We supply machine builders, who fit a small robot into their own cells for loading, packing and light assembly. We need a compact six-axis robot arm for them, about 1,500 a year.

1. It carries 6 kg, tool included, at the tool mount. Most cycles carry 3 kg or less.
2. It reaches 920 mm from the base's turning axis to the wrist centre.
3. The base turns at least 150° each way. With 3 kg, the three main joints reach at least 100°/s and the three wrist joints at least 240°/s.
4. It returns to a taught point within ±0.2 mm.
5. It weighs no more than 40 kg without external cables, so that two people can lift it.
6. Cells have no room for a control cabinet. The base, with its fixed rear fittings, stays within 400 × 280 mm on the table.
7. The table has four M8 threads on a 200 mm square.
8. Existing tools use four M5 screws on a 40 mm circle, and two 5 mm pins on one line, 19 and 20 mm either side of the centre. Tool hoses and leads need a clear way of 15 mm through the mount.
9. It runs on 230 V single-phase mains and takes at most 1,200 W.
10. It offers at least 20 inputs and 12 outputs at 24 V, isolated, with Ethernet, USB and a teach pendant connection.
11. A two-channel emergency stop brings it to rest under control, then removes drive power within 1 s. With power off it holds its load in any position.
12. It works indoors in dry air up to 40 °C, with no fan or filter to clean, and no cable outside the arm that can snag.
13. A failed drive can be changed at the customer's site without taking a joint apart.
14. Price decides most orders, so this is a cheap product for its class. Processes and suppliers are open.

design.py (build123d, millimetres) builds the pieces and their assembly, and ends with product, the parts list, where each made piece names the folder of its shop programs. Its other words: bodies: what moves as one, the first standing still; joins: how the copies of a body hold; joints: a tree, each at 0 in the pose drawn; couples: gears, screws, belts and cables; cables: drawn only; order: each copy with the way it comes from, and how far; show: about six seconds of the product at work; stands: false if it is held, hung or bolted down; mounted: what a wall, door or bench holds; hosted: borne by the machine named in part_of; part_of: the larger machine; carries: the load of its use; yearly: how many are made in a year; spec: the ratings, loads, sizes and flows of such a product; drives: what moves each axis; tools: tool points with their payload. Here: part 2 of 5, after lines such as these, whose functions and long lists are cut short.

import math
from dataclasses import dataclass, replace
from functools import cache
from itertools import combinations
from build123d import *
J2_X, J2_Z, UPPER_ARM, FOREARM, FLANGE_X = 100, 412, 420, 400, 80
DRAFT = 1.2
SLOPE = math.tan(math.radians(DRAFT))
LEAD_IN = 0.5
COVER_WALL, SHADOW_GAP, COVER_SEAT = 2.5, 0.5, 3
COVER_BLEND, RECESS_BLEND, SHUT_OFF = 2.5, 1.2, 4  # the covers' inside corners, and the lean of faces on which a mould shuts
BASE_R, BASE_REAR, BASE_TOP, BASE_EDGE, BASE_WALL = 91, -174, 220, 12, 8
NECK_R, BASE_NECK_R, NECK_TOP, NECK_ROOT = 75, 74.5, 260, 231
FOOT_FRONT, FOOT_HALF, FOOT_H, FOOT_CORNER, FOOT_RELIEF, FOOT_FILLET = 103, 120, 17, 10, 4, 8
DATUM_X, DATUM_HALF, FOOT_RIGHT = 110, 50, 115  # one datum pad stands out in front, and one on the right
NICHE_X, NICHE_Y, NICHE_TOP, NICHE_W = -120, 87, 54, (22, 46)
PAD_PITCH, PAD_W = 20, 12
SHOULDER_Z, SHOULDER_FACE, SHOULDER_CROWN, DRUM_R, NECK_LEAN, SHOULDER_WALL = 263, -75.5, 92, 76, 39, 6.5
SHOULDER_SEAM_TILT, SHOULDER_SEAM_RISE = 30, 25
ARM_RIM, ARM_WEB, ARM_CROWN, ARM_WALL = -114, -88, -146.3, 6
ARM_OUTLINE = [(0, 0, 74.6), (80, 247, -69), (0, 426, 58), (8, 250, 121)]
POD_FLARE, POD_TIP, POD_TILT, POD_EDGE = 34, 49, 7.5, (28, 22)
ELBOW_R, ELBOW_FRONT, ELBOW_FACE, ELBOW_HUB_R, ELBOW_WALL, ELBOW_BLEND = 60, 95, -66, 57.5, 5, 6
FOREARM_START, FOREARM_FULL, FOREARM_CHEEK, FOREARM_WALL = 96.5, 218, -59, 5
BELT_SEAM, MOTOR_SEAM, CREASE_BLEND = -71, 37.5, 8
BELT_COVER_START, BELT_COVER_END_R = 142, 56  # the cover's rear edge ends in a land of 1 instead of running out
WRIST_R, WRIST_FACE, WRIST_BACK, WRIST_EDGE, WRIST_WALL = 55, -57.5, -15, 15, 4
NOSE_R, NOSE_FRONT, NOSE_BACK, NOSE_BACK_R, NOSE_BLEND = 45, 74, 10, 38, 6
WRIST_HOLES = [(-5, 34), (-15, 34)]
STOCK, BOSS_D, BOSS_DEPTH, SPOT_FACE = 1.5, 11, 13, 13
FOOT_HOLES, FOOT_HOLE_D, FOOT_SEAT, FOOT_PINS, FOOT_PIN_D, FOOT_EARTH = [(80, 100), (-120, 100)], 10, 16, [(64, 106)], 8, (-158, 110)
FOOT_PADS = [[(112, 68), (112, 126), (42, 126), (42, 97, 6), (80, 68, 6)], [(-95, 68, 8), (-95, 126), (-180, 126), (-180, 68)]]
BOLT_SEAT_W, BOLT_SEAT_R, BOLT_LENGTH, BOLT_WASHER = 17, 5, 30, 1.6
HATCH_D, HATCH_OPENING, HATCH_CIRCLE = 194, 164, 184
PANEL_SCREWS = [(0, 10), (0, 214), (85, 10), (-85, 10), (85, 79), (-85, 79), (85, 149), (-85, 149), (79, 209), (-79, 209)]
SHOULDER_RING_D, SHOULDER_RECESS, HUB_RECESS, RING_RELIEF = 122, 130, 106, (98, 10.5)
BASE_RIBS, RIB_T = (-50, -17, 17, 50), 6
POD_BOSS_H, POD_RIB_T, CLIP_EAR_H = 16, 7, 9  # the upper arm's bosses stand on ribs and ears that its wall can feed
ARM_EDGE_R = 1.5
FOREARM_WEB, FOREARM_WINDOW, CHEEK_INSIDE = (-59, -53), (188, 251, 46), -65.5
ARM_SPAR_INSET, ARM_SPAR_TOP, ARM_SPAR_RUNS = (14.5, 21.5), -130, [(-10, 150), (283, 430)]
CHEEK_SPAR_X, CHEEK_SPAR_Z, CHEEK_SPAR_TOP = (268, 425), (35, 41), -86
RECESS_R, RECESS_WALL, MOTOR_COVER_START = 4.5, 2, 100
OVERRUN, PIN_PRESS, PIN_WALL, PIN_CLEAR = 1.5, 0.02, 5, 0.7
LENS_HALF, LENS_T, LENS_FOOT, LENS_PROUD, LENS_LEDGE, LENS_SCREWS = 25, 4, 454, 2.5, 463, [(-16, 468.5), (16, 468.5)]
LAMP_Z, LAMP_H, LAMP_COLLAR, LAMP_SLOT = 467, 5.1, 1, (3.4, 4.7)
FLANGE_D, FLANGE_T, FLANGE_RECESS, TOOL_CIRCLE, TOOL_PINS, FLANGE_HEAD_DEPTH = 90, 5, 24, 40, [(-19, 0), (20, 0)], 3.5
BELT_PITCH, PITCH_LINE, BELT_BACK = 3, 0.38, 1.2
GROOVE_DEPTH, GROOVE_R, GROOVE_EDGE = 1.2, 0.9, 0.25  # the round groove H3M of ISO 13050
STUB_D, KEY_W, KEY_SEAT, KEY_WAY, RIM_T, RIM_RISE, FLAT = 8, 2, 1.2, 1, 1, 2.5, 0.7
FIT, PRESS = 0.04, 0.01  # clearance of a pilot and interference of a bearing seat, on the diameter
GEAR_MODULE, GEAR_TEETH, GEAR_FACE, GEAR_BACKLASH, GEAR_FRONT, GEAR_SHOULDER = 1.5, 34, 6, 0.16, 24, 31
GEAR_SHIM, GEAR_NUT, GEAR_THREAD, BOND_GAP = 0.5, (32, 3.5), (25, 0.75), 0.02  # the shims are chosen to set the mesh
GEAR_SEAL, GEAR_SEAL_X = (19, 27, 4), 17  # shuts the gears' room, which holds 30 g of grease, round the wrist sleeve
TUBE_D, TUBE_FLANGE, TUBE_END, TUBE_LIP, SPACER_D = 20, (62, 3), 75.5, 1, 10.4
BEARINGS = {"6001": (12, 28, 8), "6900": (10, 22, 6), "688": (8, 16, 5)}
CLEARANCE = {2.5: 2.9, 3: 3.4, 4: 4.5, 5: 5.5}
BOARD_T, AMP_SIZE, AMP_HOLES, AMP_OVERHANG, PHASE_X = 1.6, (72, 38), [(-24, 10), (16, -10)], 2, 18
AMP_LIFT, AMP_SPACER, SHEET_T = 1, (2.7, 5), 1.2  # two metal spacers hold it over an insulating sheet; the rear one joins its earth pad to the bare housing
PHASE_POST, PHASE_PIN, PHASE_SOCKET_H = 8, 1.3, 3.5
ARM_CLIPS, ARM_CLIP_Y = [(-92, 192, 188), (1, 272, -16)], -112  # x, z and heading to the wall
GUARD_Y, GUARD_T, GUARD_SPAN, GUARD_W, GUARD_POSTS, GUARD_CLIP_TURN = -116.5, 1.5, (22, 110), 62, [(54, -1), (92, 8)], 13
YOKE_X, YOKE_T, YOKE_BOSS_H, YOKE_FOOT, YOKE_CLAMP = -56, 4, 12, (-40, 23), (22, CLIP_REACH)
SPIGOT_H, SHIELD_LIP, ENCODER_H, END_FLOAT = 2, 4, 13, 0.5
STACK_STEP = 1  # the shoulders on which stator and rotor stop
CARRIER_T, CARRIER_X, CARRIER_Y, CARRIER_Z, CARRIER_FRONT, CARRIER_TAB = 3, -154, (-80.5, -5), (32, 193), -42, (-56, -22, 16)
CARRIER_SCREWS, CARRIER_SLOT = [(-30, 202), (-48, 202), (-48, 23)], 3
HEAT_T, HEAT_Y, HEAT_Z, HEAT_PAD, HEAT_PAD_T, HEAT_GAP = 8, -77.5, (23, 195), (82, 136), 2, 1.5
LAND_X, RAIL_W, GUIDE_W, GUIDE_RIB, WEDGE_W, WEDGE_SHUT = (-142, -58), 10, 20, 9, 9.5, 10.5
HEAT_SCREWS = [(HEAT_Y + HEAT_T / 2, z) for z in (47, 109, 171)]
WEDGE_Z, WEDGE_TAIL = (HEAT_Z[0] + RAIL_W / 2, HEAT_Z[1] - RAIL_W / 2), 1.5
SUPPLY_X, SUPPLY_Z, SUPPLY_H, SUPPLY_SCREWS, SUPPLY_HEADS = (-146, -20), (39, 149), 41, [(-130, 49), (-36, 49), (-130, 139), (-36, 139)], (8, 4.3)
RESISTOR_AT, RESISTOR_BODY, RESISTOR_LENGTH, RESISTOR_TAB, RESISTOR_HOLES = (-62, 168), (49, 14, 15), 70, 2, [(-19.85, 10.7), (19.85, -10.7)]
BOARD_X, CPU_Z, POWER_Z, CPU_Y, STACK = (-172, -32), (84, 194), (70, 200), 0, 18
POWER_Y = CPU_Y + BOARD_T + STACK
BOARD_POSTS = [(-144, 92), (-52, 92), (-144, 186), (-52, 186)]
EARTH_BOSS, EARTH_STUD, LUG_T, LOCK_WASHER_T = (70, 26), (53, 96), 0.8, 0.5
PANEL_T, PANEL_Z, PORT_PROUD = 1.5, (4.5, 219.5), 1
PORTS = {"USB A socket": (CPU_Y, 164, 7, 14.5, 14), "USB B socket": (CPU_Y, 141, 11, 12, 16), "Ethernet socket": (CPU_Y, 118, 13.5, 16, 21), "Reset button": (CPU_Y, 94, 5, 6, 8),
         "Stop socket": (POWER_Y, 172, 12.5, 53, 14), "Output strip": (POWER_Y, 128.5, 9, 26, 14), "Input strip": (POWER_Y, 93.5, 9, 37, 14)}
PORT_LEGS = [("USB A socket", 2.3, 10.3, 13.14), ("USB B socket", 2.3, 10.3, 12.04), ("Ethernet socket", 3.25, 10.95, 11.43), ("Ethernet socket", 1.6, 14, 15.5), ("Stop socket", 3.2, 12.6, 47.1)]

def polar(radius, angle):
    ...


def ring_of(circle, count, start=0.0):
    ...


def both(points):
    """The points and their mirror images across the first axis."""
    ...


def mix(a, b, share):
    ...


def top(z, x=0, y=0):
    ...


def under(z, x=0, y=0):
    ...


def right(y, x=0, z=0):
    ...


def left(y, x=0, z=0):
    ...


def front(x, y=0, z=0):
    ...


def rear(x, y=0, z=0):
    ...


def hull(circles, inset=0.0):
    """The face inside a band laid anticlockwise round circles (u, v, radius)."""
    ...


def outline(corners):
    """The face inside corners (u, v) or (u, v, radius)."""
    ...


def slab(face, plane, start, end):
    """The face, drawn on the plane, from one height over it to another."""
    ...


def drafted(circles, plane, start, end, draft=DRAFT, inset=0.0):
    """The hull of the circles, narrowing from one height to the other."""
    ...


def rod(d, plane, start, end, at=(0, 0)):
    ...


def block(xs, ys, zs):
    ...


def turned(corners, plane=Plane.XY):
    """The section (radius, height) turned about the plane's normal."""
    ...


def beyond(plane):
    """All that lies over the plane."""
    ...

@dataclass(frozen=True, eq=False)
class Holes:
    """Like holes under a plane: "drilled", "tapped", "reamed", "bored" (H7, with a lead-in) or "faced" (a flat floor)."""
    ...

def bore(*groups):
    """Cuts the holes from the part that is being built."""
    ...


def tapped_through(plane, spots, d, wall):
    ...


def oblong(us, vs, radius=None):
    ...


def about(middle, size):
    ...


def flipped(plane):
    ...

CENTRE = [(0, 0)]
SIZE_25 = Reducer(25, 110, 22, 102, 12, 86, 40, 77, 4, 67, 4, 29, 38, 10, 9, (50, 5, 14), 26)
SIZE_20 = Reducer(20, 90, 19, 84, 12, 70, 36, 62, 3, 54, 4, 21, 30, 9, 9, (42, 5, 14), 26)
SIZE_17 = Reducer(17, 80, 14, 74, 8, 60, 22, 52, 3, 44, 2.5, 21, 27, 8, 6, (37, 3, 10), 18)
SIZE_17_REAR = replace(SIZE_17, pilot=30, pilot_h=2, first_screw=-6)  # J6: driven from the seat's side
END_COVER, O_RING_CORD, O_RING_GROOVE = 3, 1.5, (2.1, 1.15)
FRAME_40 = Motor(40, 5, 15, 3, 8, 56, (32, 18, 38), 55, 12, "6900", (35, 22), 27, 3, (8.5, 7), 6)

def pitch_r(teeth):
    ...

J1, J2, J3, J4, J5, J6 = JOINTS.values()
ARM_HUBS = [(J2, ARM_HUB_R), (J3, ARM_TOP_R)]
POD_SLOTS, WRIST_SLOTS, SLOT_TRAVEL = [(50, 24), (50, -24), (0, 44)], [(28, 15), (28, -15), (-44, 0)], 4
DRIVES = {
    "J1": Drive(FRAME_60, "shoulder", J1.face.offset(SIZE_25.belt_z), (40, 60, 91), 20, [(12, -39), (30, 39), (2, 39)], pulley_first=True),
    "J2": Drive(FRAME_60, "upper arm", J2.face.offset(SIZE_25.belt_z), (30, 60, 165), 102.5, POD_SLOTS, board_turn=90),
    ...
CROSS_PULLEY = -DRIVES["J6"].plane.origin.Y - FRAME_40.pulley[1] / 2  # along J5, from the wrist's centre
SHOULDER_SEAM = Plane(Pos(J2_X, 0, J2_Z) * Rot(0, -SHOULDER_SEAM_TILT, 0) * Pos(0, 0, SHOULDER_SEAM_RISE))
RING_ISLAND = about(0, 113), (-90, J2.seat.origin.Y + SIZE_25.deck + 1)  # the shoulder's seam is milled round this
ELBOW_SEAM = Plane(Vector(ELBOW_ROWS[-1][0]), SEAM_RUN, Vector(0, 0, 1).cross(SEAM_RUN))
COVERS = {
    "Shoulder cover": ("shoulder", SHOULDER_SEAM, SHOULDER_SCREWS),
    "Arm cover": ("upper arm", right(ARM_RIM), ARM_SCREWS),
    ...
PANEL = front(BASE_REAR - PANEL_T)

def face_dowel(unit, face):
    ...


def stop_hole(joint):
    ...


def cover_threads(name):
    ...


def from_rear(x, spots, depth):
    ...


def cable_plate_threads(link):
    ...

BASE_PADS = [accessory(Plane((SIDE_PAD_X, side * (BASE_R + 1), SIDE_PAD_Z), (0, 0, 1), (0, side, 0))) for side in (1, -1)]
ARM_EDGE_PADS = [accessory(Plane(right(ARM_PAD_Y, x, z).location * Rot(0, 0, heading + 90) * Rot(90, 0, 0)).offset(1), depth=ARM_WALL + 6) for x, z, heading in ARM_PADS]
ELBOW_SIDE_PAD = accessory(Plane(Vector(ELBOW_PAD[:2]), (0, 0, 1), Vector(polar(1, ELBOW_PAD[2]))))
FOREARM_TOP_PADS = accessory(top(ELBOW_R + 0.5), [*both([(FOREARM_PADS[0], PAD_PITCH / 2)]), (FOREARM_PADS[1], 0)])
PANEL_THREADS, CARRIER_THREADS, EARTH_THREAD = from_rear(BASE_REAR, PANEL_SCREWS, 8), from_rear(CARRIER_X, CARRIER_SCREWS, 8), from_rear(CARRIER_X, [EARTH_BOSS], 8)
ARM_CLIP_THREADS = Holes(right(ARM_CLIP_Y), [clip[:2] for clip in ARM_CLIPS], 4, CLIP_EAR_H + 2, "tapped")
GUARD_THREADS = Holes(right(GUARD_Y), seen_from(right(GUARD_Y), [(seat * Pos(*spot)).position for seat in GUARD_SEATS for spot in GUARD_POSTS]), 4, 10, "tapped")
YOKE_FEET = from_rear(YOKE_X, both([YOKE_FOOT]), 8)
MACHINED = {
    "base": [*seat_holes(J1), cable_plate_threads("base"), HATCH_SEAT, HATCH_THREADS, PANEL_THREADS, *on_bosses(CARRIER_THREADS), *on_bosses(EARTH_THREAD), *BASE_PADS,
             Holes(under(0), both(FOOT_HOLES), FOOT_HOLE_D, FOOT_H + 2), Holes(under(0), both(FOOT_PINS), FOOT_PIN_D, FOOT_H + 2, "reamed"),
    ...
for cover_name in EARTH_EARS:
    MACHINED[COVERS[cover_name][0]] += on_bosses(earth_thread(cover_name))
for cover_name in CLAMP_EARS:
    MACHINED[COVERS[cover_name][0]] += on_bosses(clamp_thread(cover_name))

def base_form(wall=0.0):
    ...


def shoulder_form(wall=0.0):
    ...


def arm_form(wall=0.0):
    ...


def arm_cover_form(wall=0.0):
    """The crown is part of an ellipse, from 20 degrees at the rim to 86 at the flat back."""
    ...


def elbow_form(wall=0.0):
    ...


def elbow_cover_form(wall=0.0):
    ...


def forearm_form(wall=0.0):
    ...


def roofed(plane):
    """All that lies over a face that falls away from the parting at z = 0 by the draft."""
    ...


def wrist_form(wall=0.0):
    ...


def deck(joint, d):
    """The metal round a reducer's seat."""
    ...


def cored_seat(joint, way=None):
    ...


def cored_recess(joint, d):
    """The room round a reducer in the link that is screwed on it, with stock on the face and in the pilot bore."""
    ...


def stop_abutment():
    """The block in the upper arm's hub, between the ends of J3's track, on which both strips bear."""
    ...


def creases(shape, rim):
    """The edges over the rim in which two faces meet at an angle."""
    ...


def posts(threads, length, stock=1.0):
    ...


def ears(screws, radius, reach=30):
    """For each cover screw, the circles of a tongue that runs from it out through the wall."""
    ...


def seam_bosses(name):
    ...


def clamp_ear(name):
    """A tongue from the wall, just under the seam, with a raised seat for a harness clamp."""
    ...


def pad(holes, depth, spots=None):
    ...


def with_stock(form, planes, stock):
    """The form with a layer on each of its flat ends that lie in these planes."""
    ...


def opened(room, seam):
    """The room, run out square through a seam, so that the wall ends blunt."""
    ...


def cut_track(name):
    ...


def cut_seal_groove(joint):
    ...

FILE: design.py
def foot_outline():
    back, toe = BASE_REAR - STOCK, DATUM_X + STOCK
    side_pad = [(DATUM_HALF + 2, FOOT_RIGHT), (DATUM_HALF, FOOT_HALF + STOCK), (-DATUM_HALF, FOOT_HALF + STOCK), (-DATUM_HALF - 2, FOOT_RIGHT)]
    left_half, right_half = ([(toe, DATUM_HALF), (FOOT_FRONT + 1.5, DATUM_HALF + 2), (FOOT_FRONT, edge, FOOT_CORNER), *datum, (BASE_REAR + 1, edge, FOOT_CORNER), (BASE_REAR + 0.5, 103), (back - 2, 101)]
                             for edge, datum in ((FOOT_HALF, []), (FOOT_RIGHT, side_pad)))
    return outline([(toe + DATUM_HALF * SLOPE, 0), *left_half, *[(c[0], -c[1], *c[2:]) for c in right_half[::-1]]])


def soles():
    return [slab(outline([(c[0], side * c[1], *c[2:]) for c in sole]), Plane.XY, -STOCK, 6) for sole in FOOT_PADS for side in (1, -1)]


def guide_ways():
    """The centre lines (y, z) of the grooves for the heat plate and of the bed for its pad, each as wide as a groove."""
    y, r = HEAT_Y + GUIDE_W / 2, GUIDE_W / 2
    inset = RAIL_W + math.sqrt(r ** 2 - (r - HEAT_GAP) ** 2)
    return [(y, z) for z in HEAT_Z], [(y - HEAT_GAP, HEAT_Z[0] + inset), (y - HEAT_GAP, HEAT_Z[1] - inset)]


def guide_cut(way, stock=0.0):
    return slab(hull([(*end, GUIDE_W / 2 - stock) for end in way]), Plane.YZ, LAND_X[0] - 1, LAND_X[1] + 1)


def heat_land():
    """The land on the right wall, which runs out into a grooved rib on the floor and one under the roof."""
    wall, rib = BASE_WALL / 2 - BASE_R, HEAT_Y + GUIDE_W + GUIDE_RIB
    land = slab(oblong((wall, rib), (FOOT_RELIEF + 4, BASE_TOP - BASE_WALL / 2), BASE_WALL), Plane.YZ, *LAND_X)
    between = slab(oblong((HEAT_Y - HEAT_GAP + STOCK, 0), (HEAT_Z[0] + RAIL_W, HEAT_Z[1] - RAIL_W), 6), Plane.YZ, BASE_REAR, 0)
    return land - between - guide_cut(guide_ways()[0], STOCK)


@cache
def base_casting():
    back, ridge = BASE_REAR - STOCK, FOOT_H + FOOT_HALF * SLOPE
    with BuildPart() as outside:
        with BuildSketch(top(-2 * STOCK)):
            add(foot_outline())
        extrude(amount=30, dir=(0, 0, 1))
        add(slab(outline([(-130, -5), (130, -5), (130, ridge - 130 * SLOPE), (0, ridge), (-130, ridge - 130 * SLOPE)]), Plane.YZ, -200, 130), mode=Mode.INTERSECT)
        add(beyond(under(FOOT_RELIEF)) - soles(), mode=Mode.SUBTRACT)
        add(base_form())
        add([pad(holes, 3) for holes in BASE_PADS])
        for side in (1, -1):
            rows = [(NICHE_Y, NICHE_W[0], 0), (BASE_R + 1, NICHE_W[1] - 8, 3), (BASE_R + 10, NICHE_W[1] + 6, 6)]
            add(Solid.make_loft([(right(side * y) * oblong(about(NICHE_X, w), (ridge + 0.3 - y * SLOPE, NICHE_TOP - 3 + rise))).outer_wire() for y, w, rise in rows], ruled=True), mode=Mode.SUBTRACT)
        add([beyond(top(NECK_TOP + STOCK)), beyond(rear(back))], mode=Mode.SUBTRACT)
    with BuildPart() as room:
        add(base_form(BASE_WALL))
        ceiling = J1.seat.origin.Z - SIZE_25.deck
        add(turned([(0, 200), (NECK_R - BASE_WALL, 200), (NECK_R - BASE_WALL, ceiling, 5), (0, ceiling)]))
        add([rod(HATCH_OPENING, Plane.XY, -4, 20), cored_seat(J1)])
        add([Rot(0, 0, angle) * block((NECK_R - 12, BASE_R), about(0, RIB_T), (FOOT_RELIEF + 2, ceiling + 1)) for angle in BASE_RIBS], mode=Mode.SUBTRACT)
        add(heat_land(), mode=Mode.SUBTRACT)
        lugs = [(spot, back - 12, BASE_REAR + BOSS_DEPTH) for spot in PANEL_SCREWS] + [(spot, CARRIER_X - 1, CARRIER_X + BOSS_DEPTH) for spot in [*CARRIER_SCREWS, EARTH_BOSS]]
        for (y, z), start, end in lugs:
            root = (y + math.copysign(20, y) * (abs(y) > 75), z + 20 * ((z > 190) - (z < 30)))
            add(slab(hull([(y, z, BOSS_D / 2), (*root, BOSS_D / 2 + 1)]), Plane.YZ, max(start, CARRIER_X + 1) if end > CARRIER_X else start, end), mode=Mode.SUBTRACT)
        add([rod(BOSS_D - 1, holes.plane, -3, 1, spot) for holes in (CARRIER_THREADS, EARTH_THREAD) for spot in holes.spots], mode=Mode.SUBTRACT)
    return outside.part, room.part


def bolt_seats():
    """Flats under the foot's washers and its earth lug, milled in from each side: plane, x and depth."""
    return [(left(FOOT_HALF) if y > 0 else right(-FOOT_HALF), x, FOOT_HALF - abs(y) + 10) for x, y in [*both(FOOT_HOLES), FOOT_EARTH]]


@cache
def make_base():
    outside, room = base_casting()
    with BuildPart() as base:
        add(outside)
        add(room, mode=Mode.SUBTRACT)
        add([beyond(plane) for plane in (under(0), top(NECK_TOP))], mode=Mode.SUBTRACT)
        add([beyond(plane) for plane in (rear(BASE_REAR), front(DATUM_X))], mode=Mode.SUBTRACT)
        add(beyond(right(-FOOT_HALF)), mode=Mode.SUBTRACT)
        for plane, x, depth in bolt_seats():
            ends = [(u, plane.y_dir.Z * (FOOT_SEAT + BOLT_SEAT_R), BOLT_SEAT_R) for u in about(x, BOLT_SEAT_W)]
            add(slab(hull(ends), plane, -depth, 1), mode=Mode.SUBTRACT)
        for way in guide_ways():
            add(guide_cut(way), mode=Mode.SUBTRACT)
        cut_track("J1")
        bore(*MACHINED["base"])
    return base.part


@cache
def shoulder_ring():
    """The J2 seat, which rises above the seam under the cover."""
    return turned([(0, -SIZE_25.deck), (SHOULDER_RING_D / 2, -SIZE_25.deck, 3), (SHOULDER_RING_D / 2, J2.rim + STOCK), (0, J2.rim + STOCK)], J2.seat.rotated((0, 70, 0)))


@cache
def shoulder_casting():
    neck_boss, drum_boss = (rod(pin.d + 2 * PIN_WALL, pin.plane, -pin.depth - PIN_WALL, end, *pin.spots) for pin, end in ((stop_hole(J1), 5), (stop_hole(J2), 1)))
    with BuildPart() as outside:
        add(shoulder_form())
        for plane in (SHOULDER_SEAM, J1.seam, right(SHOULDER_FACE)):
            add(beyond(plane.offset(STOCK)), mode=Mode.SUBTRACT)
        add(slab(oblong((-60, 60), (SHOULDER_FACE - STOCK, -30)), SHOULDER_SEAM, STOCK, 40))
    with BuildPart() as room:
        add(opened(shoulder_form(SHOULDER_WALL), SHOULDER_SEAM))
        for plane in (flipped(J1.face.offset(SIZE_25.wall + 0.8)), right(SHOULDER_FACE + SHOULDER_WALL + 1)):
            add(beyond(plane), mode=Mode.SUBTRACT)
        add(slab(oblong((-80, 80), (-85, -25)), SHOULDER_SEAM, STOCK, 45))
        add(shoulder_ring(), mode=Mode.SUBTRACT)
        add([J2.seat.location * Rot(0, 0, angle) * block((58, 90), (-3, 3), (-5, J2.rim)) for angle in (-50, -10)], mode=Mode.SUBTRACT)
        add(seam_bosses("Shoulder cover"), mode=Mode.SUBTRACT)
        add(clamp_ear("Shoulder cover"), mode=Mode.SUBTRACT)
        add([*posts(DRIVES["J1"].threads, 26), *posts(cable_plate_threads("shoulder"), 30), neck_boss, drum_boss], mode=Mode.SUBTRACT)
        add(cored_seat(J2))
        add(cored_recess(J1, SHOULDER_RECESS) - (neck_boss - rod(SIZE_25.outer + 2, J1.face, -40, 5)))
    return outside.part, room.part


@cache
def make_shoulder():
    outside, room = shoulder_casting()
    with BuildPart() as shoulder:
        add(outside)
        add(room, mode=Mode.SUBTRACT)
        add(beyond(SHOULDER_SEAM) - slab(oblong(*RING_ISLAND), SHOULDER_SEAM, -1, 60), mode=Mode.SUBTRACT)
        for plane in (J1.seam, right(SHOULDER_FACE)):
            add(beyond(plane), mode=Mode.SUBTRACT)
        cut_seal_groove(J1)
        bore(*MACHINED["shoulder"])
    return shoulder.part


def arm_band(insets, end, runs):
    """Lengths of a wall that follows the upper arm's outline, from its floor to this y."""
    outer, inner = (hull(ARM_OUTLINE, inset) for inset in insets)
    band = slab((outer - inner).face(), right(0), -ARM_WEB - POD_FLARE, -end)
    return [solid for run in runs for solid in (band & block((-200, 200), (-200, 0), run)).solids()]


def arm_spars(stock=0.0):
    """What rises above the upper arm's rim: the spars, and the posts of the belt guards."""
    return arm_band(ARM_SPAR_INSET, ARM_SPAR_TOP - stock, ARM_SPAR_RUNS) + posts(GUARD_THREADS, ARM_WEB - GUARD_Y)


@cache
def arm_casting():
    rim = right(ARM_RIM - STOCK)
    with BuildPart() as outside:
        add(arm_form())
        fillet(creases(outside.part, left(ARM_WEB - 1)), ARM_EDGE_R)
        for joint, r in ARM_HUBS:
            length = joint.seam.origin.Y - ARM_RIM
            add(turned([(0, STOCK), (r - (length + STOCK) * SLOPE, STOCK), (r + 4 * SLOPE, -length - 4), (0, -length - 4)], joint.seam.rotated((0, 90 if joint is J3 else -90, 0))))
        for holes in ARM_EDGE_PADS:
            foot = Plane(holes.plane.origin, holes.plane.x_dir, (0, 1, 0))
            inward = -foot.y_dir.dot(holes.plane.z_dir)
            corners = [(u, inward * 3 + v, 1.5) for u, v in ((-14, -1.5), (14, -1.5), (14, 1.5), (-14, 1.5))]
            add(drafted(corners, foot, -9, PAD_W / 2, inset=-9 * SLOPE))
        add(beyond(rim), mode=Mode.SUBTRACT)
        add([spar & beyond(rim) for spar in arm_spars(STOCK)])
        add([cored_recess(J2, HUB_RECESS), cored_recess(J3, RING_RELIEF[0] - 2 * STOCK) - stop_abutment()], mode=Mode.SUBTRACT)
    with BuildPart() as room:
        add(arm_form(ARM_WALL))
        for joint, hub in ARM_HUBS:
            r, h = hub + 4.5, joint.reducer.wall + 0.8
            add(turned([(0, -5), (r + 12, -5), (r + 12, h - 5), (r, h), (0, h)], joint.face), mode=Mode.SUBTRACT)
        add(arm_spars(STOCK), mode=Mode.SUBTRACT)
        (_, below), (above, _) = ARM_SPAR_RUNS  # at the pod, ribs tie the spars to the wall
        add(arm_band((ARM_WALL / 2, ARM_SPAR_INSET[0] + 1), ARM_RIM + 3, [(below - RIB_T, below), (above, above + RIB_T)]), mode=Mode.SUBTRACT)
        add(seam_bosses("Arm cover"), mode=Mode.SUBTRACT)
        add([slab(hull(ear), ARM_CLIP_THREADS.plane, -CLIP_EAR_H, -1.5) for ear in ears(ARM_CLIPS, BOSS_D / 2 + 0.5)], mode=Mode.SUBTRACT)
        add(posts(ARM_CLIP_THREADS, 3), mode=Mode.SUBTRACT)
        add(block(about(0, 2 * LENS_HALF + 8), (ARM_RIM - 9, ARM_RIM + LENS_T + 10), (LENS_LEDGE, 500)), mode=Mode.SUBTRACT)
        for threads in (DRIVES["J2"].threads, DRIVES["J3"].threads):
            add([slab(hull(rib), threads.plane, -POD_BOSS_H, -1.5) for rib in ears([(u, v, math.degrees(math.atan2(v, u))) for u, v in threads.spots], POD_RIB_T / 2, 24)], mode=Mode.SUBTRACT)
            add(posts(threads, POD_BOSS_H), mode=Mode.SUBTRACT)
    return outside.part, room.part


@cache
def make_upper_arm():
    outside, room = arm_casting()
    with BuildPart() as arm:
        add(outside)
        add(room, mode=Mode.SUBTRACT)
        add(beyond(right(ARM_RIM)) - arm_spars(), mode=Mode.SUBTRACT)
        add(block(about(0, 2 * LENS_HALF), (ARM_RIM - 1, ARM_RIM + LENS_T), (LENS_FOOT, 500)), mode=Mode.SUBTRACT)
        for joint, hub in ARM_HUBS:
            add(rod(2 * hub + 3, joint.seam, 0, 5), mode=Mode.SUBTRACT)
            cut_seal_groove(joint)
        cut_track("J2")
        cut_track("J3")
        bore(*MACHINED["upper arm"])
    return arm.part

@cache
def elbow_casting():
    hub = J3.seat.offset(J3.rim)
    with BuildPart() as outside:
        add(with_stock(elbow_form(), (J4.seam, ELBOW_SEAM), STOCK))
        add(turned([(0, STOCK), (ELBOW_HUB_R, STOCK), (ELBOW_HUB_R + 62 * SLOPE, -60), (0, -60)], hub.rotated((0, 25, 0))) - beyond(ELBOW_SEAM.offset(-2)))
        fillet(outside.edges(Select.NEW), ELBOW_BLEND)
        add(pad(ELBOW_SIDE_PAD, 4).moved(Pos(ELBOW_SIDE_PAD.plane.z_dir * 0.2)) - roofed(ELBOW_SIDE_PAD.plane))
    with BuildPart() as room:
        add(with_stock(elbow_form(ELBOW_WALL), [ELBOW_SEAM], STOCK + 2))
        add(beyond(flipped(J4.face.offset(SIZE_17.wall + 0.8))), mode=Mode.SUBTRACT)
        add(deck(J3, 2 * ELBOW_HUB_R - 4), mode=Mode.SUBTRACT)
        add(rod(SIZE_20.outer + 8, J3.seat, -SIZE_20.deck, -34))
        add(seam_bosses("Elbow cover"), mode=Mode.SUBTRACT)
        add([*posts(DRIVES["J4"].threads, 20), *posts(YOKE_FEET, YOKE_BOSS_H)], mode=Mode.SUBTRACT)
        add([cored_seat(J3), cored_recess(J4, HUB_RECESS)])
        add(rod(14, Plane(DRIVES["J4"].plate), 10, 21))  # room for the pulley's screw
    return outside.part, room.part


@cache
def make_elbow():
    outside, room = elbow_casting()
    with BuildPart() as elbow:
        add(outside)
        add(room, mode=Mode.SUBTRACT)
        for plane in (ELBOW_SEAM, J4.seam, right(ELBOW_FACE)):
            add(beyond(plane), mode=Mode.SUBTRACT)
        cut_seal_groove(J4)
        bore(*MACHINED["elbow"])
    return elbow.part


def motor_cover_notch(stock=0.0):
    return block((MOTOR_COVER_START + stock, 400), (MOTOR_SEAM + stock, 100), (-100, 100))


def cheek_spars():
    inner, outer = (hull([(x, 0, r) for x in (FOREARM_START, FOREARM)]) for r in CHEEK_SPAR_Z)
    return (slab((outer - inner).face(), right(0), -FOREARM_WEB[0] - 1, -CHEEK_SPAR_TOP) & block(CHEEK_SPAR_X, (-200, 0), (-70, 70))).solids()


@cache
def forearm_casting():
    pads, (x0, x1, half) = FOREARM_TOP_PADS, FOREARM_WINDOW
    with BuildPart() as outside:
        add(forearm_form())
        for tool in (beyond(rear(FOREARM_START - STOCK)), beyond(right(BELT_SEAM - STOCK)), motor_cover_notch(STOCK)):
            add(tool, mode=Mode.SUBTRACT)
        add([spar & beyond(right(BELT_SEAM - STOCK)) for spar in cheek_spars()])
        add([pad(pads, 3, pads.spots[:2]), turned([(0, 0), (PAD_W / 2, 0), (PAD_W / 2 + 0.5, -3), (0, -3)], top(pads.plane.origin.Z, *pads.spots[2]))])
        add(rod(SIZE_17.inner + 2, J5.face.rotated((0, 90, 0)), -3, 4) - roofed(flipped(J5.face.offset(-STOCK))))
    with BuildPart() as room:
        add(opened(forearm_form(FOREARM_WALL), right(BELT_SEAM)))
        add(deck(J4, 160), mode=Mode.SUBTRACT)
        add(block((170, 335), FOREARM_WEB, (-70, 70)) - slab(oblong((x0, x1), (-half, half), 4), Plane.XZ, 40, 70), mode=Mode.SUBTRACT)
        add(slab(outline([(275, FOREARM_WEB[1] - 2), (305, CHEEK_INSIDE), (470, CHEEK_INSIDE), (470, FOREARM_WEB[1] - 2)]), Plane.XY, -70, 70), mode=Mode.SUBTRACT)
        add([*seam_bosses("Belt cover"), *seam_bosses("Motor cover"), *cheek_spars()], mode=Mode.SUBTRACT)
        add(clamp_ear("Motor cover"), mode=Mode.SUBTRACT)
        add([*posts(DRIVES["J5"].threads, 14), *posts(DRIVES["J6"].threads, 15), *posts(pads, 12, 0), *posts(stop_hole(J5), 8, 0)], mode=Mode.SUBTRACT)
        add([cored_seat(J4), rod(SIZE_17.pilot - 2 * STOCK, J5.face.rotated((0, 90, 0)), -12, 12)])
    return outside.part, room.part


@cache
def make_forearm():
    outside, room = forearm_casting()
    with BuildPart() as forearm:
        add(outside)
        add(room, mode=Mode.SUBTRACT)
        for tool in (beyond(rear(FOREARM_START)), beyond(right(BELT_SEAM)) - cheek_spars(), motor_cover_notch()):
            add(tool, mode=Mode.SUBTRACT)
        bore(*MACHINED["forearm"])
    return forearm.part


@cache
def wrist_casting():
    with BuildPart() as outside:
        add(wrist_form())
        for joint in (J5, J6):
            add(beyond(joint.seat.offset(joint.rim + STOCK)), mode=Mode.SUBTRACT)
    with BuildPart() as room:
        add(wrist_form(WRIST_WALL))
        add(deck(J5, 130), mode=Mode.SUBTRACT)
        add(deck(J6, 130), mode=Mode.SUBTRACT)
        add(rod(GEAR_SEAL[1] + 2 * WRIST_WALL, front(0), NOSE_BACK, GEAR_SEAL_X), mode=Mode.SUBTRACT)
        add([slab(hull([(x, side * z, 4.5) for x, z in WRIST_HOLES]), Plane.XZ, 10, 35) for side in (1, -1)], mode=Mode.SUBTRACT)
        for joint in (J5, J6):
            add(cored_seat(joint, GEAR_MODULE * GEAR_TEETH + 5))
    return outside.part, room.part


@cache
def make_wrist():
    outside, room = wrist_casting()
    with BuildPart() as wrist:
        add(outside)
        add(room, mode=Mode.SUBTRACT)
        for joint in (J5, J6):
            add(beyond(joint.seat.offset(joint.rim)), mode=Mode.SUBTRACT)
        cut_track("J5")
        bore(*MACHINED["wrist"])
    return wrist.part


# ---------------------------------------------------------------- covers: each stands on pads under its screws, with a shadow gap along the seam


def cover_end(name):
    """The outer face of a cover's flat end wall, if it has one."""
    seam = COVERS[name][1].location
    return {"Shoulder cover": Plane(seam * Pos(0, SHOULDER_FACE) * Rot(90 - DRAFT, 0, 0)),
            "Motor cover": Plane(seam * Pos(MOTOR_COVER_START + SHADOW_GAP, 0) * Rot(0, DRAFT - 90, 0))}.get(name)


def ring_arch():
    """The opening in the shoulder cover's end wall, round the J2 seat."""
    (u0, u1), r = RING_ISLAND[0], SHOULDER_RING_D / 2 + SHADOW_GAP
    return hull([(0, -SHOULDER_SEAM_RISE, r), (u0 + 0.7, STOCK, 1.2), (u0 - 1.5, -3, 1.2), (0, -2 * r, r), (u1 + 1.5, -3, 1.2), (u1 - 0.7, STOCK, 1.2)])


@cache
def cover_shell(name):
    """A cover's outside, with the screws' recesses, and the room inside it."""
    _, seam, screws = COVERS[name]
    form = {"Shoulder cover": shoulder_form, "Arm cover": arm_cover_form, "Elbow cover": elbow_cover_form}.get(name, forearm_form)
    rim, end = seam.offset(SHADOW_GAP), cover_end(name)
    below = beyond(flipped(rim))
    with BuildPart() as outside:
        add(form() - below)
        if name == "Belt cover":
            crest = outside.edges().group_by(lambda edge: edge.bounding_box().min.Y, tol_digits=0)[0]
            fillet([edge for edge in crest if abs(edge.center().X - FOREARM_FULL) > 1], CREASE_BLEND)
            plan = [(BELT_COVER_START + BELT_COVER_END_R, 0, BELT_COVER_END_R), (FOREARM, 0, 2 * ELBOW_R)]
            add(drafted(plan, seam, 0, 30), mode=Mode.INTERSECT)
        if end:
            add(beyond(end), mode=Mode.SUBTRACT)
        add([drafted(ear, seam, SHADOW_GAP + COVER_SEAT, 95, -DRAFT) for ear in ears(screws, RECESS_R)], mode=Mode.SUBTRACT)
    with BuildPart() as room:
        add(form(COVER_WALL) - below)
        if end:
            add(beyond(end.offset(-COVER_WALL)), mode=Mode.SUBTRACT)
        if corners := creases(room.part, rim):
            fillet(corners, {"Belt cover": CREASE_BLEND - COVER_WALL, "Motor cover": COVER_WALL / 2}.get(name, COVER_BLEND))
        add([drafted(ear, seam, -1, 95, -DRAFT) for ear in ears(screws, RECESS_R + RECESS_WALL)], mode=Mode.SUBTRACT)
        if name in ("Shoulder cover", "Elbow cover"):  # their recesses are deep
            fillet(creases(room.part, rim), RECESS_BLEND)
        if name == "Shoulder cover":
            add(slab(ring_arch(), end, -COVER_WALL - 1, 0))
    return outside.part, room.part


def cover_pads(name):
    return [rod(2 * RECESS_R, COVERS[name][1], 0, SHADOW_GAP, spot) for spot in cover_threads(name).spots]


def cover(name):
    outside, room = cover_shell(name)
    threads = cover_threads(name)
    with BuildPart() as shell:
        add(outside)
        add(room, mode=Mode.SUBTRACT)
        add(cover_pads(name))
        bore(Holes(threads.plane.offset(SHADOW_GAP + COVER_SEAT), threads.spots, CLEARANCE[4], COVER_SEAT + 1))
    return shell.part


@cache
def make_shoulder_cover():
    return cover("Shoulder cover")


@cache
def make_arm_cover():
    return cover("Arm cover")


@cache
def make_elbow_cover():
    return cover("Elbow cover")


@cache
def make_belt_cover():
    return cover("Belt cover")


@cache
def make_motor_cover():
    return cover("Motor cover")


@cache
def lens_blank():
    _, z, r = ARM_OUTLINE[2]
    half, r = LENS_HALF - 0.2, r + LENS_PROUD
    shoulder = z + math.sqrt((r - 1.01) ** 2 - (half - 1) ** 2)
    with BuildPart() as lens:
        with BuildSketch(right(ARM_RIM + LENS_T)):
            with BuildLine():
                Polyline((-half, shoulder), (-half, LENS_FOOT), (half, LENS_FOOT), (half, shoulder))
                ThreePointArc((half, shoulder), (0, z + r), (-half, shoulder))
            make_face()
        extrude(amount=LENS_T - 0.2, dir=(0, -1, 0), taper=DRAFT)
    return lens.part


LENS_HOLES, LAMP = Holes(right(ARM_RIM + 0.2), LENS_SCREWS, CLEARANCE[3], LENS_T), top(LAMP_Z, 0, ARM_RIM + LENS_T / 2)


@cache
def lamp_slot():
    """The LED's collar stops on the step."""
    lean = LENS_T * math.tan(math.radians(SHUT_OFF))
    (dome, legs), step, tip = (wide / 2 for wide in LAMP_SLOT), LAMP_Z + LAMP_COLLAR + lean, LAMP_Z + LAMP_H + lean
    half = [(legs, LENS_FOOT - 1), (legs, step), (dome, step), (dome, tip, dome - 0.2)]
    with BuildPart() as slot:
        with BuildSketch(right(ARM_RIM + LENS_T)):
            add(outline(half + [(-c[0], *c[1:]) for c in reversed(half)]))
        extrude(amount=LENS_T, dir=(0, -1, 0), taper=SHUT_OFF)
    return slot.part


@cache
def make_lamp_lens():
    with BuildPart() as lens:
        add(lens_blank())
        add(lamp_slot(), mode=Mode.SUBTRACT)
        bore(LENS_HOLES)
    return lens.part


# ---------------------------------------------------------------- tool flange, sleeves and the wrist's gearing


def collar(inside, outside, start, end, edge=0.0):
    """The section of a ring, with chamfers."""
    a, b = inside / 2, outside / 2
    if not edge:
        return [(a, start), (b, start), (b, end), (a, end)]
    return [(a, start + edge), (a + edge, start), (b - edge, start), (b, start + edge), (b, end - edge), (b - edge, end), (a + edge, end), (a, end - edge)]


def revolved(section):
    with BuildPart() as part:
        with BuildSketch(Plane.XZ):
            add(outline(section))
        revolve(axis=Axis.Z)
    return part.part


FLANGE_H = FLANGE_X - J6.face.origin.X
# The tool flange clamps the wrist sleeve onto the circular spline's pilot, over an O-ring that shuts the gears' room in front, and turns it by a nose
WRIST_SLEEVE_FLANGE, SLEEVE_NIP, SLEEVE_O_RING, SLEEVE_NOSE = (SIZE_17_REAR.pilot, 3), 0.04, 22, 4
SLEEVE_WALL, SLEEVE_ROOT, WRIST_SLEEVE_ROOT, GATE_FLAT = 1.1, 0.6, 0.4, 0.8  # a flat on each flange keeps the gate's mark off the seat
FLANGE_POCKET = SIZE_17_REAR.pilot_h + WRIST_SLEEVE_FLANGE[1]
NOSE_NOTCH = [(0, FLANGE_RECESS / 2), (0, SIZE_17_REAR.pilot / 2)]
FLANGE_SECTION = [(SIZE_17_REAR.pilot / 2 + LEAD_IN, 0), (SIZE_17.inner / 2, 0), (SIZE_17.inner / 2 + FLANGE_H - FLANGE_T, FLANGE_H - FLANGE_T), *collar(FLANGE_RECESS, FLANGE_D, FLANGE_H - FLANGE_T, FLANGE_H, LEAD_IN)[2:],
                  (FLANGE_RECESS / 2, FLANGE_POCKET), (SIZE_17_REAR.pilot / 2, FLANGE_POCKET), (SIZE_17_REAR.pilot / 2, LEAD_IN)]
# Tool face: 4 x M5 on a circle of 40, and two pin holes 5 H7.
FLANGE_HOLES = [Holes(top(FLANGE_H), SIZE_17_REAR.inner_spots, CLEARANCE[3], FLANGE_H + 1), Holes(top(FLANGE_H), SIZE_17_REAR.inner_spots, 6, FLANGE_HEAD_DEPTH, "faced"),
                tapped_through(top(FLANGE_H), ring_of(TOOL_CIRCLE, 4, 45), 5, FLANGE_H), Holes(top(FLANGE_H), TOOL_PINS, 5, 5, "reamed")]
FLANGE_DOWEL = face_dowel(SIZE_17_REAR, Plane.XY)


@cache
def make_tool_flange():
    with BuildPart() as flange:
        add(revolved(FLANGE_SECTION))
        add(slab(hull([(*end, SLEEVE_NOSE / 2) for end in NOSE_NOTCH]), Plane.XY, -1, FLANGE_POCKET), mode=Mode.SUBTRACT)
        bore(*FLANGE_HOLES, FLANGE_DOWEL)
    return flange.part


def o_ring_groove(inside, way=1):
    """The corners of the groove for an O-ring in a face at z = 0, from the inside out."""
    r, (wide, deep) = inside / 2 - 0.3, O_RING_GROOVE
    return [(r, 0), (r, way * deep), (r + wide, way * deep), (r + wide, 0)]


def sleeve_section(unit, flange=None, length=None, play=0.1, groove=(), root=SLEEVE_ROOT):
    """A drafted tube on a flange; z = 0 is the flange's upper face."""
    (d, t), length = flange or unit.sleeve_flange, length or unit.height + unit.pulley_end + 2
    r, lean = unit.hollow / 2 - 0.3, length * math.tan(math.radians(0.55))
    return [(r - SLEEVE_WALL, play - t, root + SLEEVE_WALL), (d / 2 - 0.15, play - t), (d / 2 - 0.2, 0), *groove[::-1], (r, 0, root), (r - lean, length), (r - lean - SLEEVE_WALL, length)]


SLEEVES = {25: sleeve_section(SIZE_25), 20: sleeve_section(SIZE_20), 17: sleeve_section(SIZE_17),
           "wrist": sleeve_section(SIZE_17, WRIST_SLEEVE_FLANGE, J6.face.origin.X + SIZE_17_REAR.pilot_h - NOSE_BACK - 1, -SLEEVE_NIP, o_ring_groove(SLEEVE_O_RING, -1), WRIST_SLEEVE_ROOT)}


def gate_flat(section):
    rim, low = section[1]
    return beyond(left(rim - GATE_FLAT, 0, low).rotated((DRAFT, 0, 0)))


@cache
def make_cable_sleeve(size):
    with BuildPart() as sleeve:
        add(revolved(SLEEVES[size]))
        add(gate_flat(SLEEVES[size]), mode=Mode.SUBTRACT)
    return sleeve.part


def sleeve_nose():
    (d, t), r = WRIST_SLEEVE_FLANGE, SLEEVE_NOSE / 2 - 0.15
    return drafted([(0, 1 - d / 2, r - 0.3), (0, -d / 2, r)], Plane.XY, -t - SLEEVE_NIP, -O_RING_GROOVE[1] - 0.1)


@cache
def make_wrist_sleeve():
    with BuildPart() as sleeve:
        add(revolved(SLEEVES["wrist"]))
        add(gate_flat(SLEEVES["wrist"]), mode=Mode.SUBTRACT)
        add(sleeve_nose())
    return sleeve.part


TUBE_START = -J5.seat.origin.Y - TUBE_FLANGE[1]
CROSS_OUTER, CROSS_W = BEARINGS["688"][1:]
TUBE_BORE = CROSS_OUTER + BOND_GAP
TUBE_SECTION = [*collar(TUBE_BORE, TUBE_FLANGE[0] - FIT, TUBE_START, TUBE_START + TUBE_FLANGE[1], 0.3)[:6], (TUBE_D / 2, TUBE_START + TUBE_FLANGE[1]), (TUBE_D / 2, TUBE_END + TUBE_LIP - LEAD_IN),
                (TUBE_D / 2 - LEAD_IN, TUBE_END + TUBE_LIP), (CROSS_OUTER / 2 - 1, TUBE_END + TUBE_LIP), (CROSS_OUTER / 2 - 1, TUBE_END), (TUBE_BORE / 2, TUBE_END)]
SPACERS = {"long": TUBE_END - TUBE_START - 2 * CROSS_W, "short": CROSS_PULLEY - RIM_T - TUBE_END}


@cache
def make_bearing_tube():
    return revolved(TUBE_SECTION)


def spacer_section(which):
    return collar(STUB_D + 0.2, SPACER_D, 0, SPACERS[which])


@cache
def make_spacer(which):
    return revolved(spacer_section(which))


def stub(start, width):
    """The end of a shaft's section that carries a pulley between two rims."""
    end = start + width + RIM_T - 0.3
    return [(STUB_D / 2 - 0.01, start - RIM_T), (STUB_D / 2 - 0.01, end - 0.3), (STUB_D / 2 - 0.31, end), (0, end)]


def key_length(motor):
    return motor.pulley[1] - 1


def stub_thread(section):
    return Holes(top(section[-1][1]), CENTRE, 3, 7, "tapped")


def cut_keyseat(start, motor):
    with BuildSketch(front(STUB_D / 2 - KEY_SEAT, 0, start + motor.pulley[1] / 2)) as seat:
        SlotOverall(key_length(motor), KEY_W, rotation=90)
    extrude(seat.sketch, KEY_W, mode=Mode.SUBTRACT)


def flat(d, start, end, angle=0):
    return Rot(0, 0, angle) * block((d / 2 - FLAT, d), (-d, d), (start, end))


GEAR_SEAT_R, GEAR_TIP = (SIZE_17.shaft - FIT) / 2, GEAR_FRONT - GEAR_NUT[1]
# Thread and seat of a mitre gear, from the gears' apex: the same on the cross shaft and on J6's wave generator.
GEAR_SEAT = [(GEAR_THREAD[0] / 2 - LEAD_IN, GEAR_TIP), (GEAR_THREAD[0] / 2, GEAR_TIP + LEAD_IN), (GEAR_THREAD[0] / 2, GEAR_FRONT + 2), (GEAR_SEAT_R - 0.3, GEAR_FRONT + 2), (GEAR_SEAT_R, GEAR_FRONT + 2.3),
             (GEAR_SEAT_R, GEAR_SHOULDER), (SIZE_17.shaft / 2 + 1, GEAR_SHOULDER)]
GEAR_THREAD_END = GEAR_FRONT + GEAR_THREAD[1]
CROSS_SHAFT_SECTION = [(0, GEAR_TIP), *GEAR_SEAT, (SIZE_17.shaft / 2 + 1, TUBE_START - 0.6),
                       (SPACER_D / 2, TUBE_START - 0.6), (SPACER_D / 2, TUBE_START), (STUB_D / 2 - 0.01, TUBE_START), *stub(CROSS_PULLEY, FRAME_40.pulley[1])[1:]]


@cache
def make_cross_shaft():
    with BuildPart() as shaft:
        add(revolved(CROSS_SHAFT_SECTION))
        add(flat(SIZE_17.shaft, 0, GEAR_SHOULDER), mode=Mode.SUBTRACT)
        cut_keyseat(CROSS_PULLEY, FRAME_40)
        bore(stub_thread(CROSS_SHAFT_SECTION))
    return shaft.part


def on_cone(rise, share=1.0):
    """Radius and height of the point that stands so far above the pitch cone at the teeth's large end, drawn toward the apex."""
    r = GEAR_MODULE * GEAR_TEETH / 2
    return (r + rise * math.sqrt(0.5)) * share, (r - rise * math.sqrt(0.5)) * share


GEAR_CONE = GEAR_MODULE * GEAR_TEETH / 2 * math.sqrt(2)
GEAR_R = on_cone(GEAR_MODULE)[0] - 0.5


@cache
def gear_gaps():
    involute = lambda angle: math.tan(angle) - angle
    pressure, flank = math.radians(20), []
    for rise in (-1.25 * GEAR_MODULE, 0, 1.3 * GEAR_MODULE):
        half = (math.pi * GEAR_MODULE / 2 + GEAR_BACKLASH / 2) / 2 / GEAR_CONE + involute(math.acos(GEAR_CONE * math.cos(pressure) / (GEAR_CONE + rise))) - involute(pressure)
        flank.append((on_cone(rise)[0], half * (GEAR_CONE + rise), on_cone(rise)[1]))
    wires = []
    for share in (0.74, 1.12):
        a, b = ([Vector(x, side * y, z) * share for x, y, z in flank] for side in (1, -1))
        wires.append(Wire([Edge.make_three_point_arc(*a), Edge.make_line(a[2], b[2]), Edge.make_three_point_arc(*b[::-1]), Edge.make_line(b[0], a[0])]))
    gap = Solid.make_loft(wires, ruled=True)
    return [Rot(0, 0, 360 * k / GEAR_TEETH) * gap for k in range(GEAR_TEETH)]


def d_bore(d, start, end):
    return rod(d, Plane.XY.rotated((0, 0, 180)), start, end) - flat(d + 0.1, start - 1, end + 1)


@cache
def make_mitre_gear():
    """The apex is the origin. The bore centres the gear, and its flat drives it."""
    toe = on_cone(GEAR_MODULE, 1 - GEAR_FACE / GEAR_CONE)
    heel, back = on_cone(GEAR_MODULE, GEAR_R / on_cone(GEAR_MODULE)[0]), GEAR_SHOULDER - GEAR_SHIM
    with BuildPart() as gear:
        add(revolved([(0, GEAR_FRONT), (toe[0] - GEAR_FRONT + toe[1], GEAR_FRONT), toe, heel, (GEAR_R, back), (0, back)]))
        add(gear_gaps(), mode=Mode.SUBTRACT)
        add(d_bore(SIZE_17.shaft, 0, GEAR_SHOULDER), mode=Mode.SUBTRACT)
    return gear.part


@cache
def make_ring_nut():
    across, high = GEAR_NUT
    with BuildPart() as nut:
        add(revolved(collar(GEAR_THREAD[0], across, 0, high, 0.3)))
        with PolarLocations(across / 2, 4, 45):
            Box(3, 4, 3 * high, mode=Mode.SUBTRACT)
    return nut.part


@cache
def make_gear_seal():
    inside, outside, wide = GEAR_SEAL[0] / 2, (GEAR_SEAL[1] + 0.1) / 2, GEAR_SEAL[2]
    return revolved([(inside + 1, 0), (outside, 0), (outside, wide), (outside - 1, wide), (outside - 1, 1), (inside + 1.7, 1), (inside + 0.8, wide - 0.5), (inside - 0.1, wide - 1)])


# ---------------------------------------------------------------- pulleys and belts


def tip_d(teeth):
    return round(2 * (pitch_r(teeth) - PITCH_LINE), 2)


@cache
def pulley_profile(teeth):
    """The section of toothed bar: each groove is one arc, and runs out into the lands in two small ones."""
    tip, pitch = tip_d(teeth) / 2, 360 / teeth
    low, high, apart = tip - GROOVE_DEPTH + GROOVE_R, tip - GROOVE_EDGE, GROOVE_R + GROOVE_EDGE
    half = math.degrees(math.acos((low ** 2 + high ** 2 - apart ** 2) / (2 * low * high)))
    centre, land = Vector(polar(high, half)), Vector(polar(tip, half))
    flank = Vector(mix((low, 0), polar(high, half), GROOVE_R / apart))
    edge = [flank, centre + ((flank + land) / 2 - centre).normalized() * GROOVE_EDGE, land]
    other = [Vector(p.X, -p.Y) for p in reversed(edge)]
    arcs = [other, [other[2], Vector(tip - GROOVE_DEPTH, 0), flank], edge, [land, Vector(polar(tip, pitch / 2)), Vector(polar(tip, pitch - half))]]
    return Face(Wire([Edge.make_three_point_arc(*[p.rotate(Axis.Z, pitch * k) for p in arc]) for k in range(teeth) for arc in arcs]))


def pulley_section(teeth, motor):
    """What the lathe leaves of the toothed bar."""
    return collar(STUB_D, tip_d(teeth) + 0.4, 0, motor.pulley[1], LEAD_IN)


@cache
def make_motor_pulley(teeth, motor):
    with BuildPart() as pulley:
        extrude(pulley_profile(teeth), motor.pulley[1], dir=(0, 0, 1))
        add(revolved(pulley_section(teeth, motor)), mode=Mode.INTERSECT)
        add(block((0, STUB_D / 2 + KEY_WAY), about(0, KEY_W), (-1, 20)), mode=Mode.SUBTRACT)  # DIN 6885 keyway
    return pulley.part


def rim_outline(teeth):
    return Face(Wire.make_circle(round(tip_d(teeth) / 2 + RIM_RISE)), [Wire.make_circle(STUB_D / 2 + 0.2)])


def sheet(face, thickness, *holes):
    with BuildPart() as plate:
        with BuildSketch():
            add(face)
        extrude(amount=thickness, dir=(0, 0, 1))
        bore(*holes)
    return plate.part


@cache
def make_pulley_rim(teeth):
    return sheet(rim_outline(teeth), RIM_T)


def input_pulley_section(unit, teeth):
    hub, start, end = unit.hub
    return [*collar(unit.shaft, hub, start, end, LEAD_IN)[:4], (hub / 2, end), (tip_d(teeth) / 2 + 0.2, end), *collar(unit.shaft, tip_d(teeth) + 0.4, end, unit.pulley_end, LEAD_IN)[4:]]


def set_screw_holes(unit):
    hub, start, end = unit.hub
    d = 3 if unit is SIZE_17 else 4
    return [tapped_through(Plane(Rot(0, 0, angle) * front(hub / 2, 0, (start + end) / 2).location), CENTRE, d, (hub - unit.shaft) / 2 + 0.3) for angle in (0, 90)]


@cache
def make_input_pulley(unit, teeth):
    with BuildPart() as pulley:
        extrude(pulley_profile(teeth), unit.pulley_end, dir=(0, 0, 1))
        add(revolved(input_pulley_section(unit, teeth)).rotate(Axis.Z, 180), mode=Mode.INTERSECT)
        bore(*set_screw_holes(unit))
    return pulley.part


@cache
def make_belt(name):
    drive = DRIVES[name]
    wheels = [(0, 0, tip_d(drive.teeth[0]) / 2), (drive.centres, 0, tip_d(drive.teeth[1]) / 2)]
    with BuildPart() as belt:
        with BuildSketch():
            add(hull(wheels, -BELT_BACK))
            add(hull(wheels, -0.02), mode=Mode.SUBTRACT)  # the belt's teeth are left out
        extrude(amount=drive.motor.belt / 2, both=True)
    return belt.part


# ---------------------------------------------------------------- motor units


def pierced(face, *groups):
    """The face less round holes, each group a diameter and its spots."""
    return (face - [Face(Wire.make_circle(d / 2)).moved(Pos(*spot)) for d, spots in groups for spot in spots]).face()


def frame_outline(motor):
    return oblong(about(0, motor.side), about(0, motor.side), motor.corner)


def housing_profile(motor):
    """The extrusion, with stock in the bore."""
    return pierced(frame_outline(motor), (motor.stator[0] - 2 * STACK_STEP - 0.8, CENTRE), (CLEARANCE[motor.thread], motor.ties))


def housing_bores(motor):
    """The way through, the stator's seat down to its shoulder, and the seat of the front shield."""
    d, back = motor.stator[0], under(motor.shield - motor.length)
    return [Holes(back, CENTRE, d - 2 * STACK_STEP, motor.housing + 1.5), Holes(back, CENTRE, d, motor.stack[1] - back.origin.Z, "bored"), Holes(top(-motor.shield), CENTRE, d, SPIGOT_H + 0.5, "bored")]


def amplifier_threads(motor):
    return Holes(motor.board.offset(-AMP_LIFT), AMP_HOLES, 2.5, 4.4, "tapped")


@cache
def make_motor_housing(motor):
    with BuildPart() as housing:
        with BuildSketch(top(-motor.shield)):
            add(housing_profile(motor))
        extrude(amount=motor.housing, dir=(0, 0, -1))
        bore(*housing_bores(motor), amplifier_threads(motor))
        add(slab(hull([(x, 0, PHASE_POST / 2) for x in (PHASE_X, AMP_SIZE[0])]), motor.board, -PHASE_POST, 0), mode=Mode.SUBTRACT)  # clocks the stator by its post
    return housing.part


def shield_holes(motor):
    _, outer, width = BEARINGS[motor.bearing]
    high = motor.shield + SPIGOT_H
    return [Holes(top(high), CENTRE, outer - 5, high + 0.5, "bored"), Holes(top(high), CENTRE, outer, width, "bored"),
            Holes(top(motor.shield), motor.ties, CLEARANCE[motor.thread], motor.shield + 0.5), tapped_through(top(high), ring_of(motor.rear_circle, 2, 90), 2.5, high)]


@cache
def make_end_shield(motor):
    with BuildPart() as shield:
        with BuildSketch():
            add(frame_outline(motor))
        extrude(amount=motor.shield)
        with BuildSketch(top(motor.shield)):
            Circle((motor.stator[0] - FIT) / 2)
        extrude(amount=SPIGOT_H)
        chamfer(shield.edges().sort_by(Axis.Z)[-1], 0.3)
        bore(*shield_holes(motor))
    return shield.part


def shaft_section(motor):
    d, _, width = BEARINGS[motor.bearing]
    seat, thin, first = (d + PRESS) / 2, STUB_D / 2 - 0.02, -SHIELD_LIP - width
    last, tail, collar_r = -motor.length - first + END_FLOAT, -motor.length - motor.brake[1] - 5, motor.core / 2 + STACK_STEP
    return [(0, tail), (thin - 0.3, tail), (thin, tail + 0.3), (thin, last - width - 1), (seat - LEAD_IN, last - width - 1), (seat, last - width - 1 + LEAD_IN), (seat, last), (motor.core / 2 - 0.3, last),
            (motor.core / 2, last + 0.3), (motor.core / 2, last + 1), (collar_r, last + 1), (collar_r, motor.stack[0]), (motor.core / 2, motor.stack[0]), (motor.core / 2, first - 0.3), (motor.core / 2 - 0.3, first),
            (seat, first), (seat, 1 - SHIELD_LIP), (d / 2 - 0.1, 1.5 - SHIELD_LIP), (d / 2 - 0.1, motor.pulley[0] - RIM_T), *stub(*motor.pulley)]


@cache
def make_motor_shaft(motor):
    section = shaft_section(motor)
    with BuildPart() as shaft:
        add(revolved(section))
        add(flat(STUB_D, section[0][1] - 1, -motor.length - 2), mode=Mode.SUBTRACT)  # drives the brake's disc
        cut_keyseat(motor.pulley[0], motor)
        bore(stub_thread(section))
    return shaft.part


def plate_outline(name):
    drive = DRIVES[name]
    motor, ear = drive.motor, 5
    with BuildSketch() as plate:
        ends = [(x + step, y) for x, y in drive.slots for step in about(0, SLOT_TRAVEL)]
        corners = convex([*ends, *both([(x, motor.side / 2 - ear) for x in about(0, motor.side - 2 * ear)])])
        add(hull([(*corner, ear) for corner in corners]))
        Circle(BEARINGS[motor.bearing][0] / 2 + 2, mode=Mode.SUBTRACT)
        with Locations(*drive.slots):
            SlotCenterToCenter(SLOT_TRAVEL, CLEARANCE[4], mode=Mode.SUBTRACT)
    return plate.face()


def convex(points):
    """The outermost of the points, anticlockwise."""
    chain = []
    for run in (sorted(points), sorted(points, reverse=True)):
        side = []
        for p in run:
            while len(side) > 1 and (Vector(side[-1]) - Vector(side[-2])).cross(Vector(p) - Vector(side[-1])).Z <= 0:
                side.pop()
            side.append(p)
        chain += side[:-1]
    return chain


def tie_threads(motor):
    return tapped_through(top(motor.plate), motor.ties, motor.thread, motor.plate)


@cache
def make_motor_plate(name):
    motor = DRIVES[name].motor
    return sheet(plate_outline(name), motor.plate, tie_threads(motor))


PHASE_HOLES, PHASE_D = ring_of(4, 3, 60), 1.5


def amplifier_outline():
    return pierced(oblong(*(about(0, size) for size in AMP_SIZE)), (2.7, AMP_HOLES), (PHASE_D, [(PHASE_X + x, y) for x, y in PHASE_HOLES]))


@cache
def make_amplifier_board():
    return sheet(amplifier_outline(), BOARD_T)

THERMAL_SHEETS = {  # spans, thickness and holes
    "amplifier": ((-AMP_SIZE[0] / 2, AMP_SIZE[0] / 2 - AMP_OVERHANG), about(0, AMP_SIZE[1]), SHEET_T, [(AMP_SPACER[1], AMP_HOLES), (PHASE_POST + 0.5, [(PHASE_X, 0)])]),
    "controller": (*(about(0, size) for size in HEAT_PAD), HEAT_PAD_T, []),
}


@cache
def make_thermal_sheet(which):
    xs, ys, thickness, holes = THERMAL_SHEETS[which]
    return sheet(pierced(oblong(xs, ys, 1.5), *holes) if holes else oblong(xs, ys, 1.5), thickness)


# ---------------------------------------------------------------- controller and sheet metal of the base; the rear panel's pieces are drawn in y and z


def board_outline(y, zs):
    legs = [(d, [(PANEL.origin.X - PORT_PROUD + back, v) for v in about(-PORTS[name][1], pitch)]) for name, d, back, pitch in PORT_LEGS if PORTS[name][0] == y]
    return pierced(oblong(BOARD_X, [-z for z in reversed(zs)]), (3.2, [(x, -z) for x, z in BOARD_POSTS]), *legs)


@cache
def make_processor_board():
    return sheet(board_outline(CPU_Y, CPU_Z), BOARD_T)


@cache
def make_power_board():
    return sheet(board_outline(POWER_Y, POWER_Z), BOARD_T)


CARRIER_POSTS = Holes(left(CARRIER_Y[1]), [(x, -z) for x, z in BOARD_POSTS], 4.2, CARRIER_T + 1, "reamed")
RESISTOR_THREADS = tapped_through(left(HEAT_Y + HEAT_T, *RESISTOR_AT), RESISTOR_HOLES, 3, HEAT_T)
HEAT_THREADS = from_rear(CARRIER_X, HEAT_SCREWS, 8)
WEDGE_THREADS = replace(from_rear(CARRIER_X, [(HEAT_Y + HEAT_T / 2, z) for z in WEDGE_Z], 8), d=3)
SUPPLY_HOLES = [Holes(right(HEAT_Y), SUPPLY_SCREWS, CLEARANCE[4], HEAT_T + 0.5), Holes(right(HEAT_Y), SUPPLY_SCREWS, *SUPPLY_HEADS, "faced")]


def carrier_web(end):
    """The carrier's rear wall as far as this y, with slotted tabs for the base and, between the wedge clamps, for the heat plate."""
    with BuildSketch() as web:
        add([oblong((CARRIER_TAB[0], end), CARRIER_Z), oblong(CARRIER_TAB[:2], (CARRIER_Z[0] - CARRIER_TAB[2], CARRIER_Z[1] + CARRIER_TAB[2]), 3),
             oblong((CARRIER_Y[0], CARRIER_TAB[1]), (HEAT_SCREWS[0][1] - 7, HEAT_SCREWS[-1][1] + 7), 3)])
        with Locations(*CARRIER_SCREWS, *HEAT_SCREWS):
            SlotCenterToCenter(CARRIER_SLOT, CLEARANCE[4], mode=Mode.SUBTRACT)
    return web.face()


@cache
def make_controller_carrier():
    y, (z0, z1), t = CARRIER_Y[1], CARRIER_Z, CARRIER_T
    web = carrier_web(y - 3 * t)
    with BuildPart() as carrier:
        with BuildSketch(top(z0)):
            add(outline([(CARRIER_X, y - 3 * t), (CARRIER_X, y - t, t), (CARRIER_FRONT, y - t), (CARRIER_FRONT, y), (CARRIER_X - t, y, 2 * t), (CARRIER_X - t, y - 3 * t)]))
        extrude(amount=z1 - z0, dir=(0, 0, 1))
        add(slab(web, front(CARRIER_X), -t, 0))
        bore(CARRIER_POSTS)
    return carrier.part


def heat_plate_outline():
    return oblong((CARRIER_X, SUPPLY_X[1]), HEAT_Z, 3)


@cache
def make_heat_plate():
    with BuildPart() as plate:
        with BuildSketch(right(HEAT_Y)):
            add(heat_plate_outline())
        extrude(amount=HEAT_T, dir=(0, 1, 0))
        bore(HEAT_THREADS, WEDGE_THREADS, RESISTOR_THREADS, *SUPPLY_HOLES)
    return plate.part


def port_span(name):
    board, z, high, wide, _ = PORTS[name]
    return (board + BOARD_T, board + BOARD_T + high), about(z, wide)
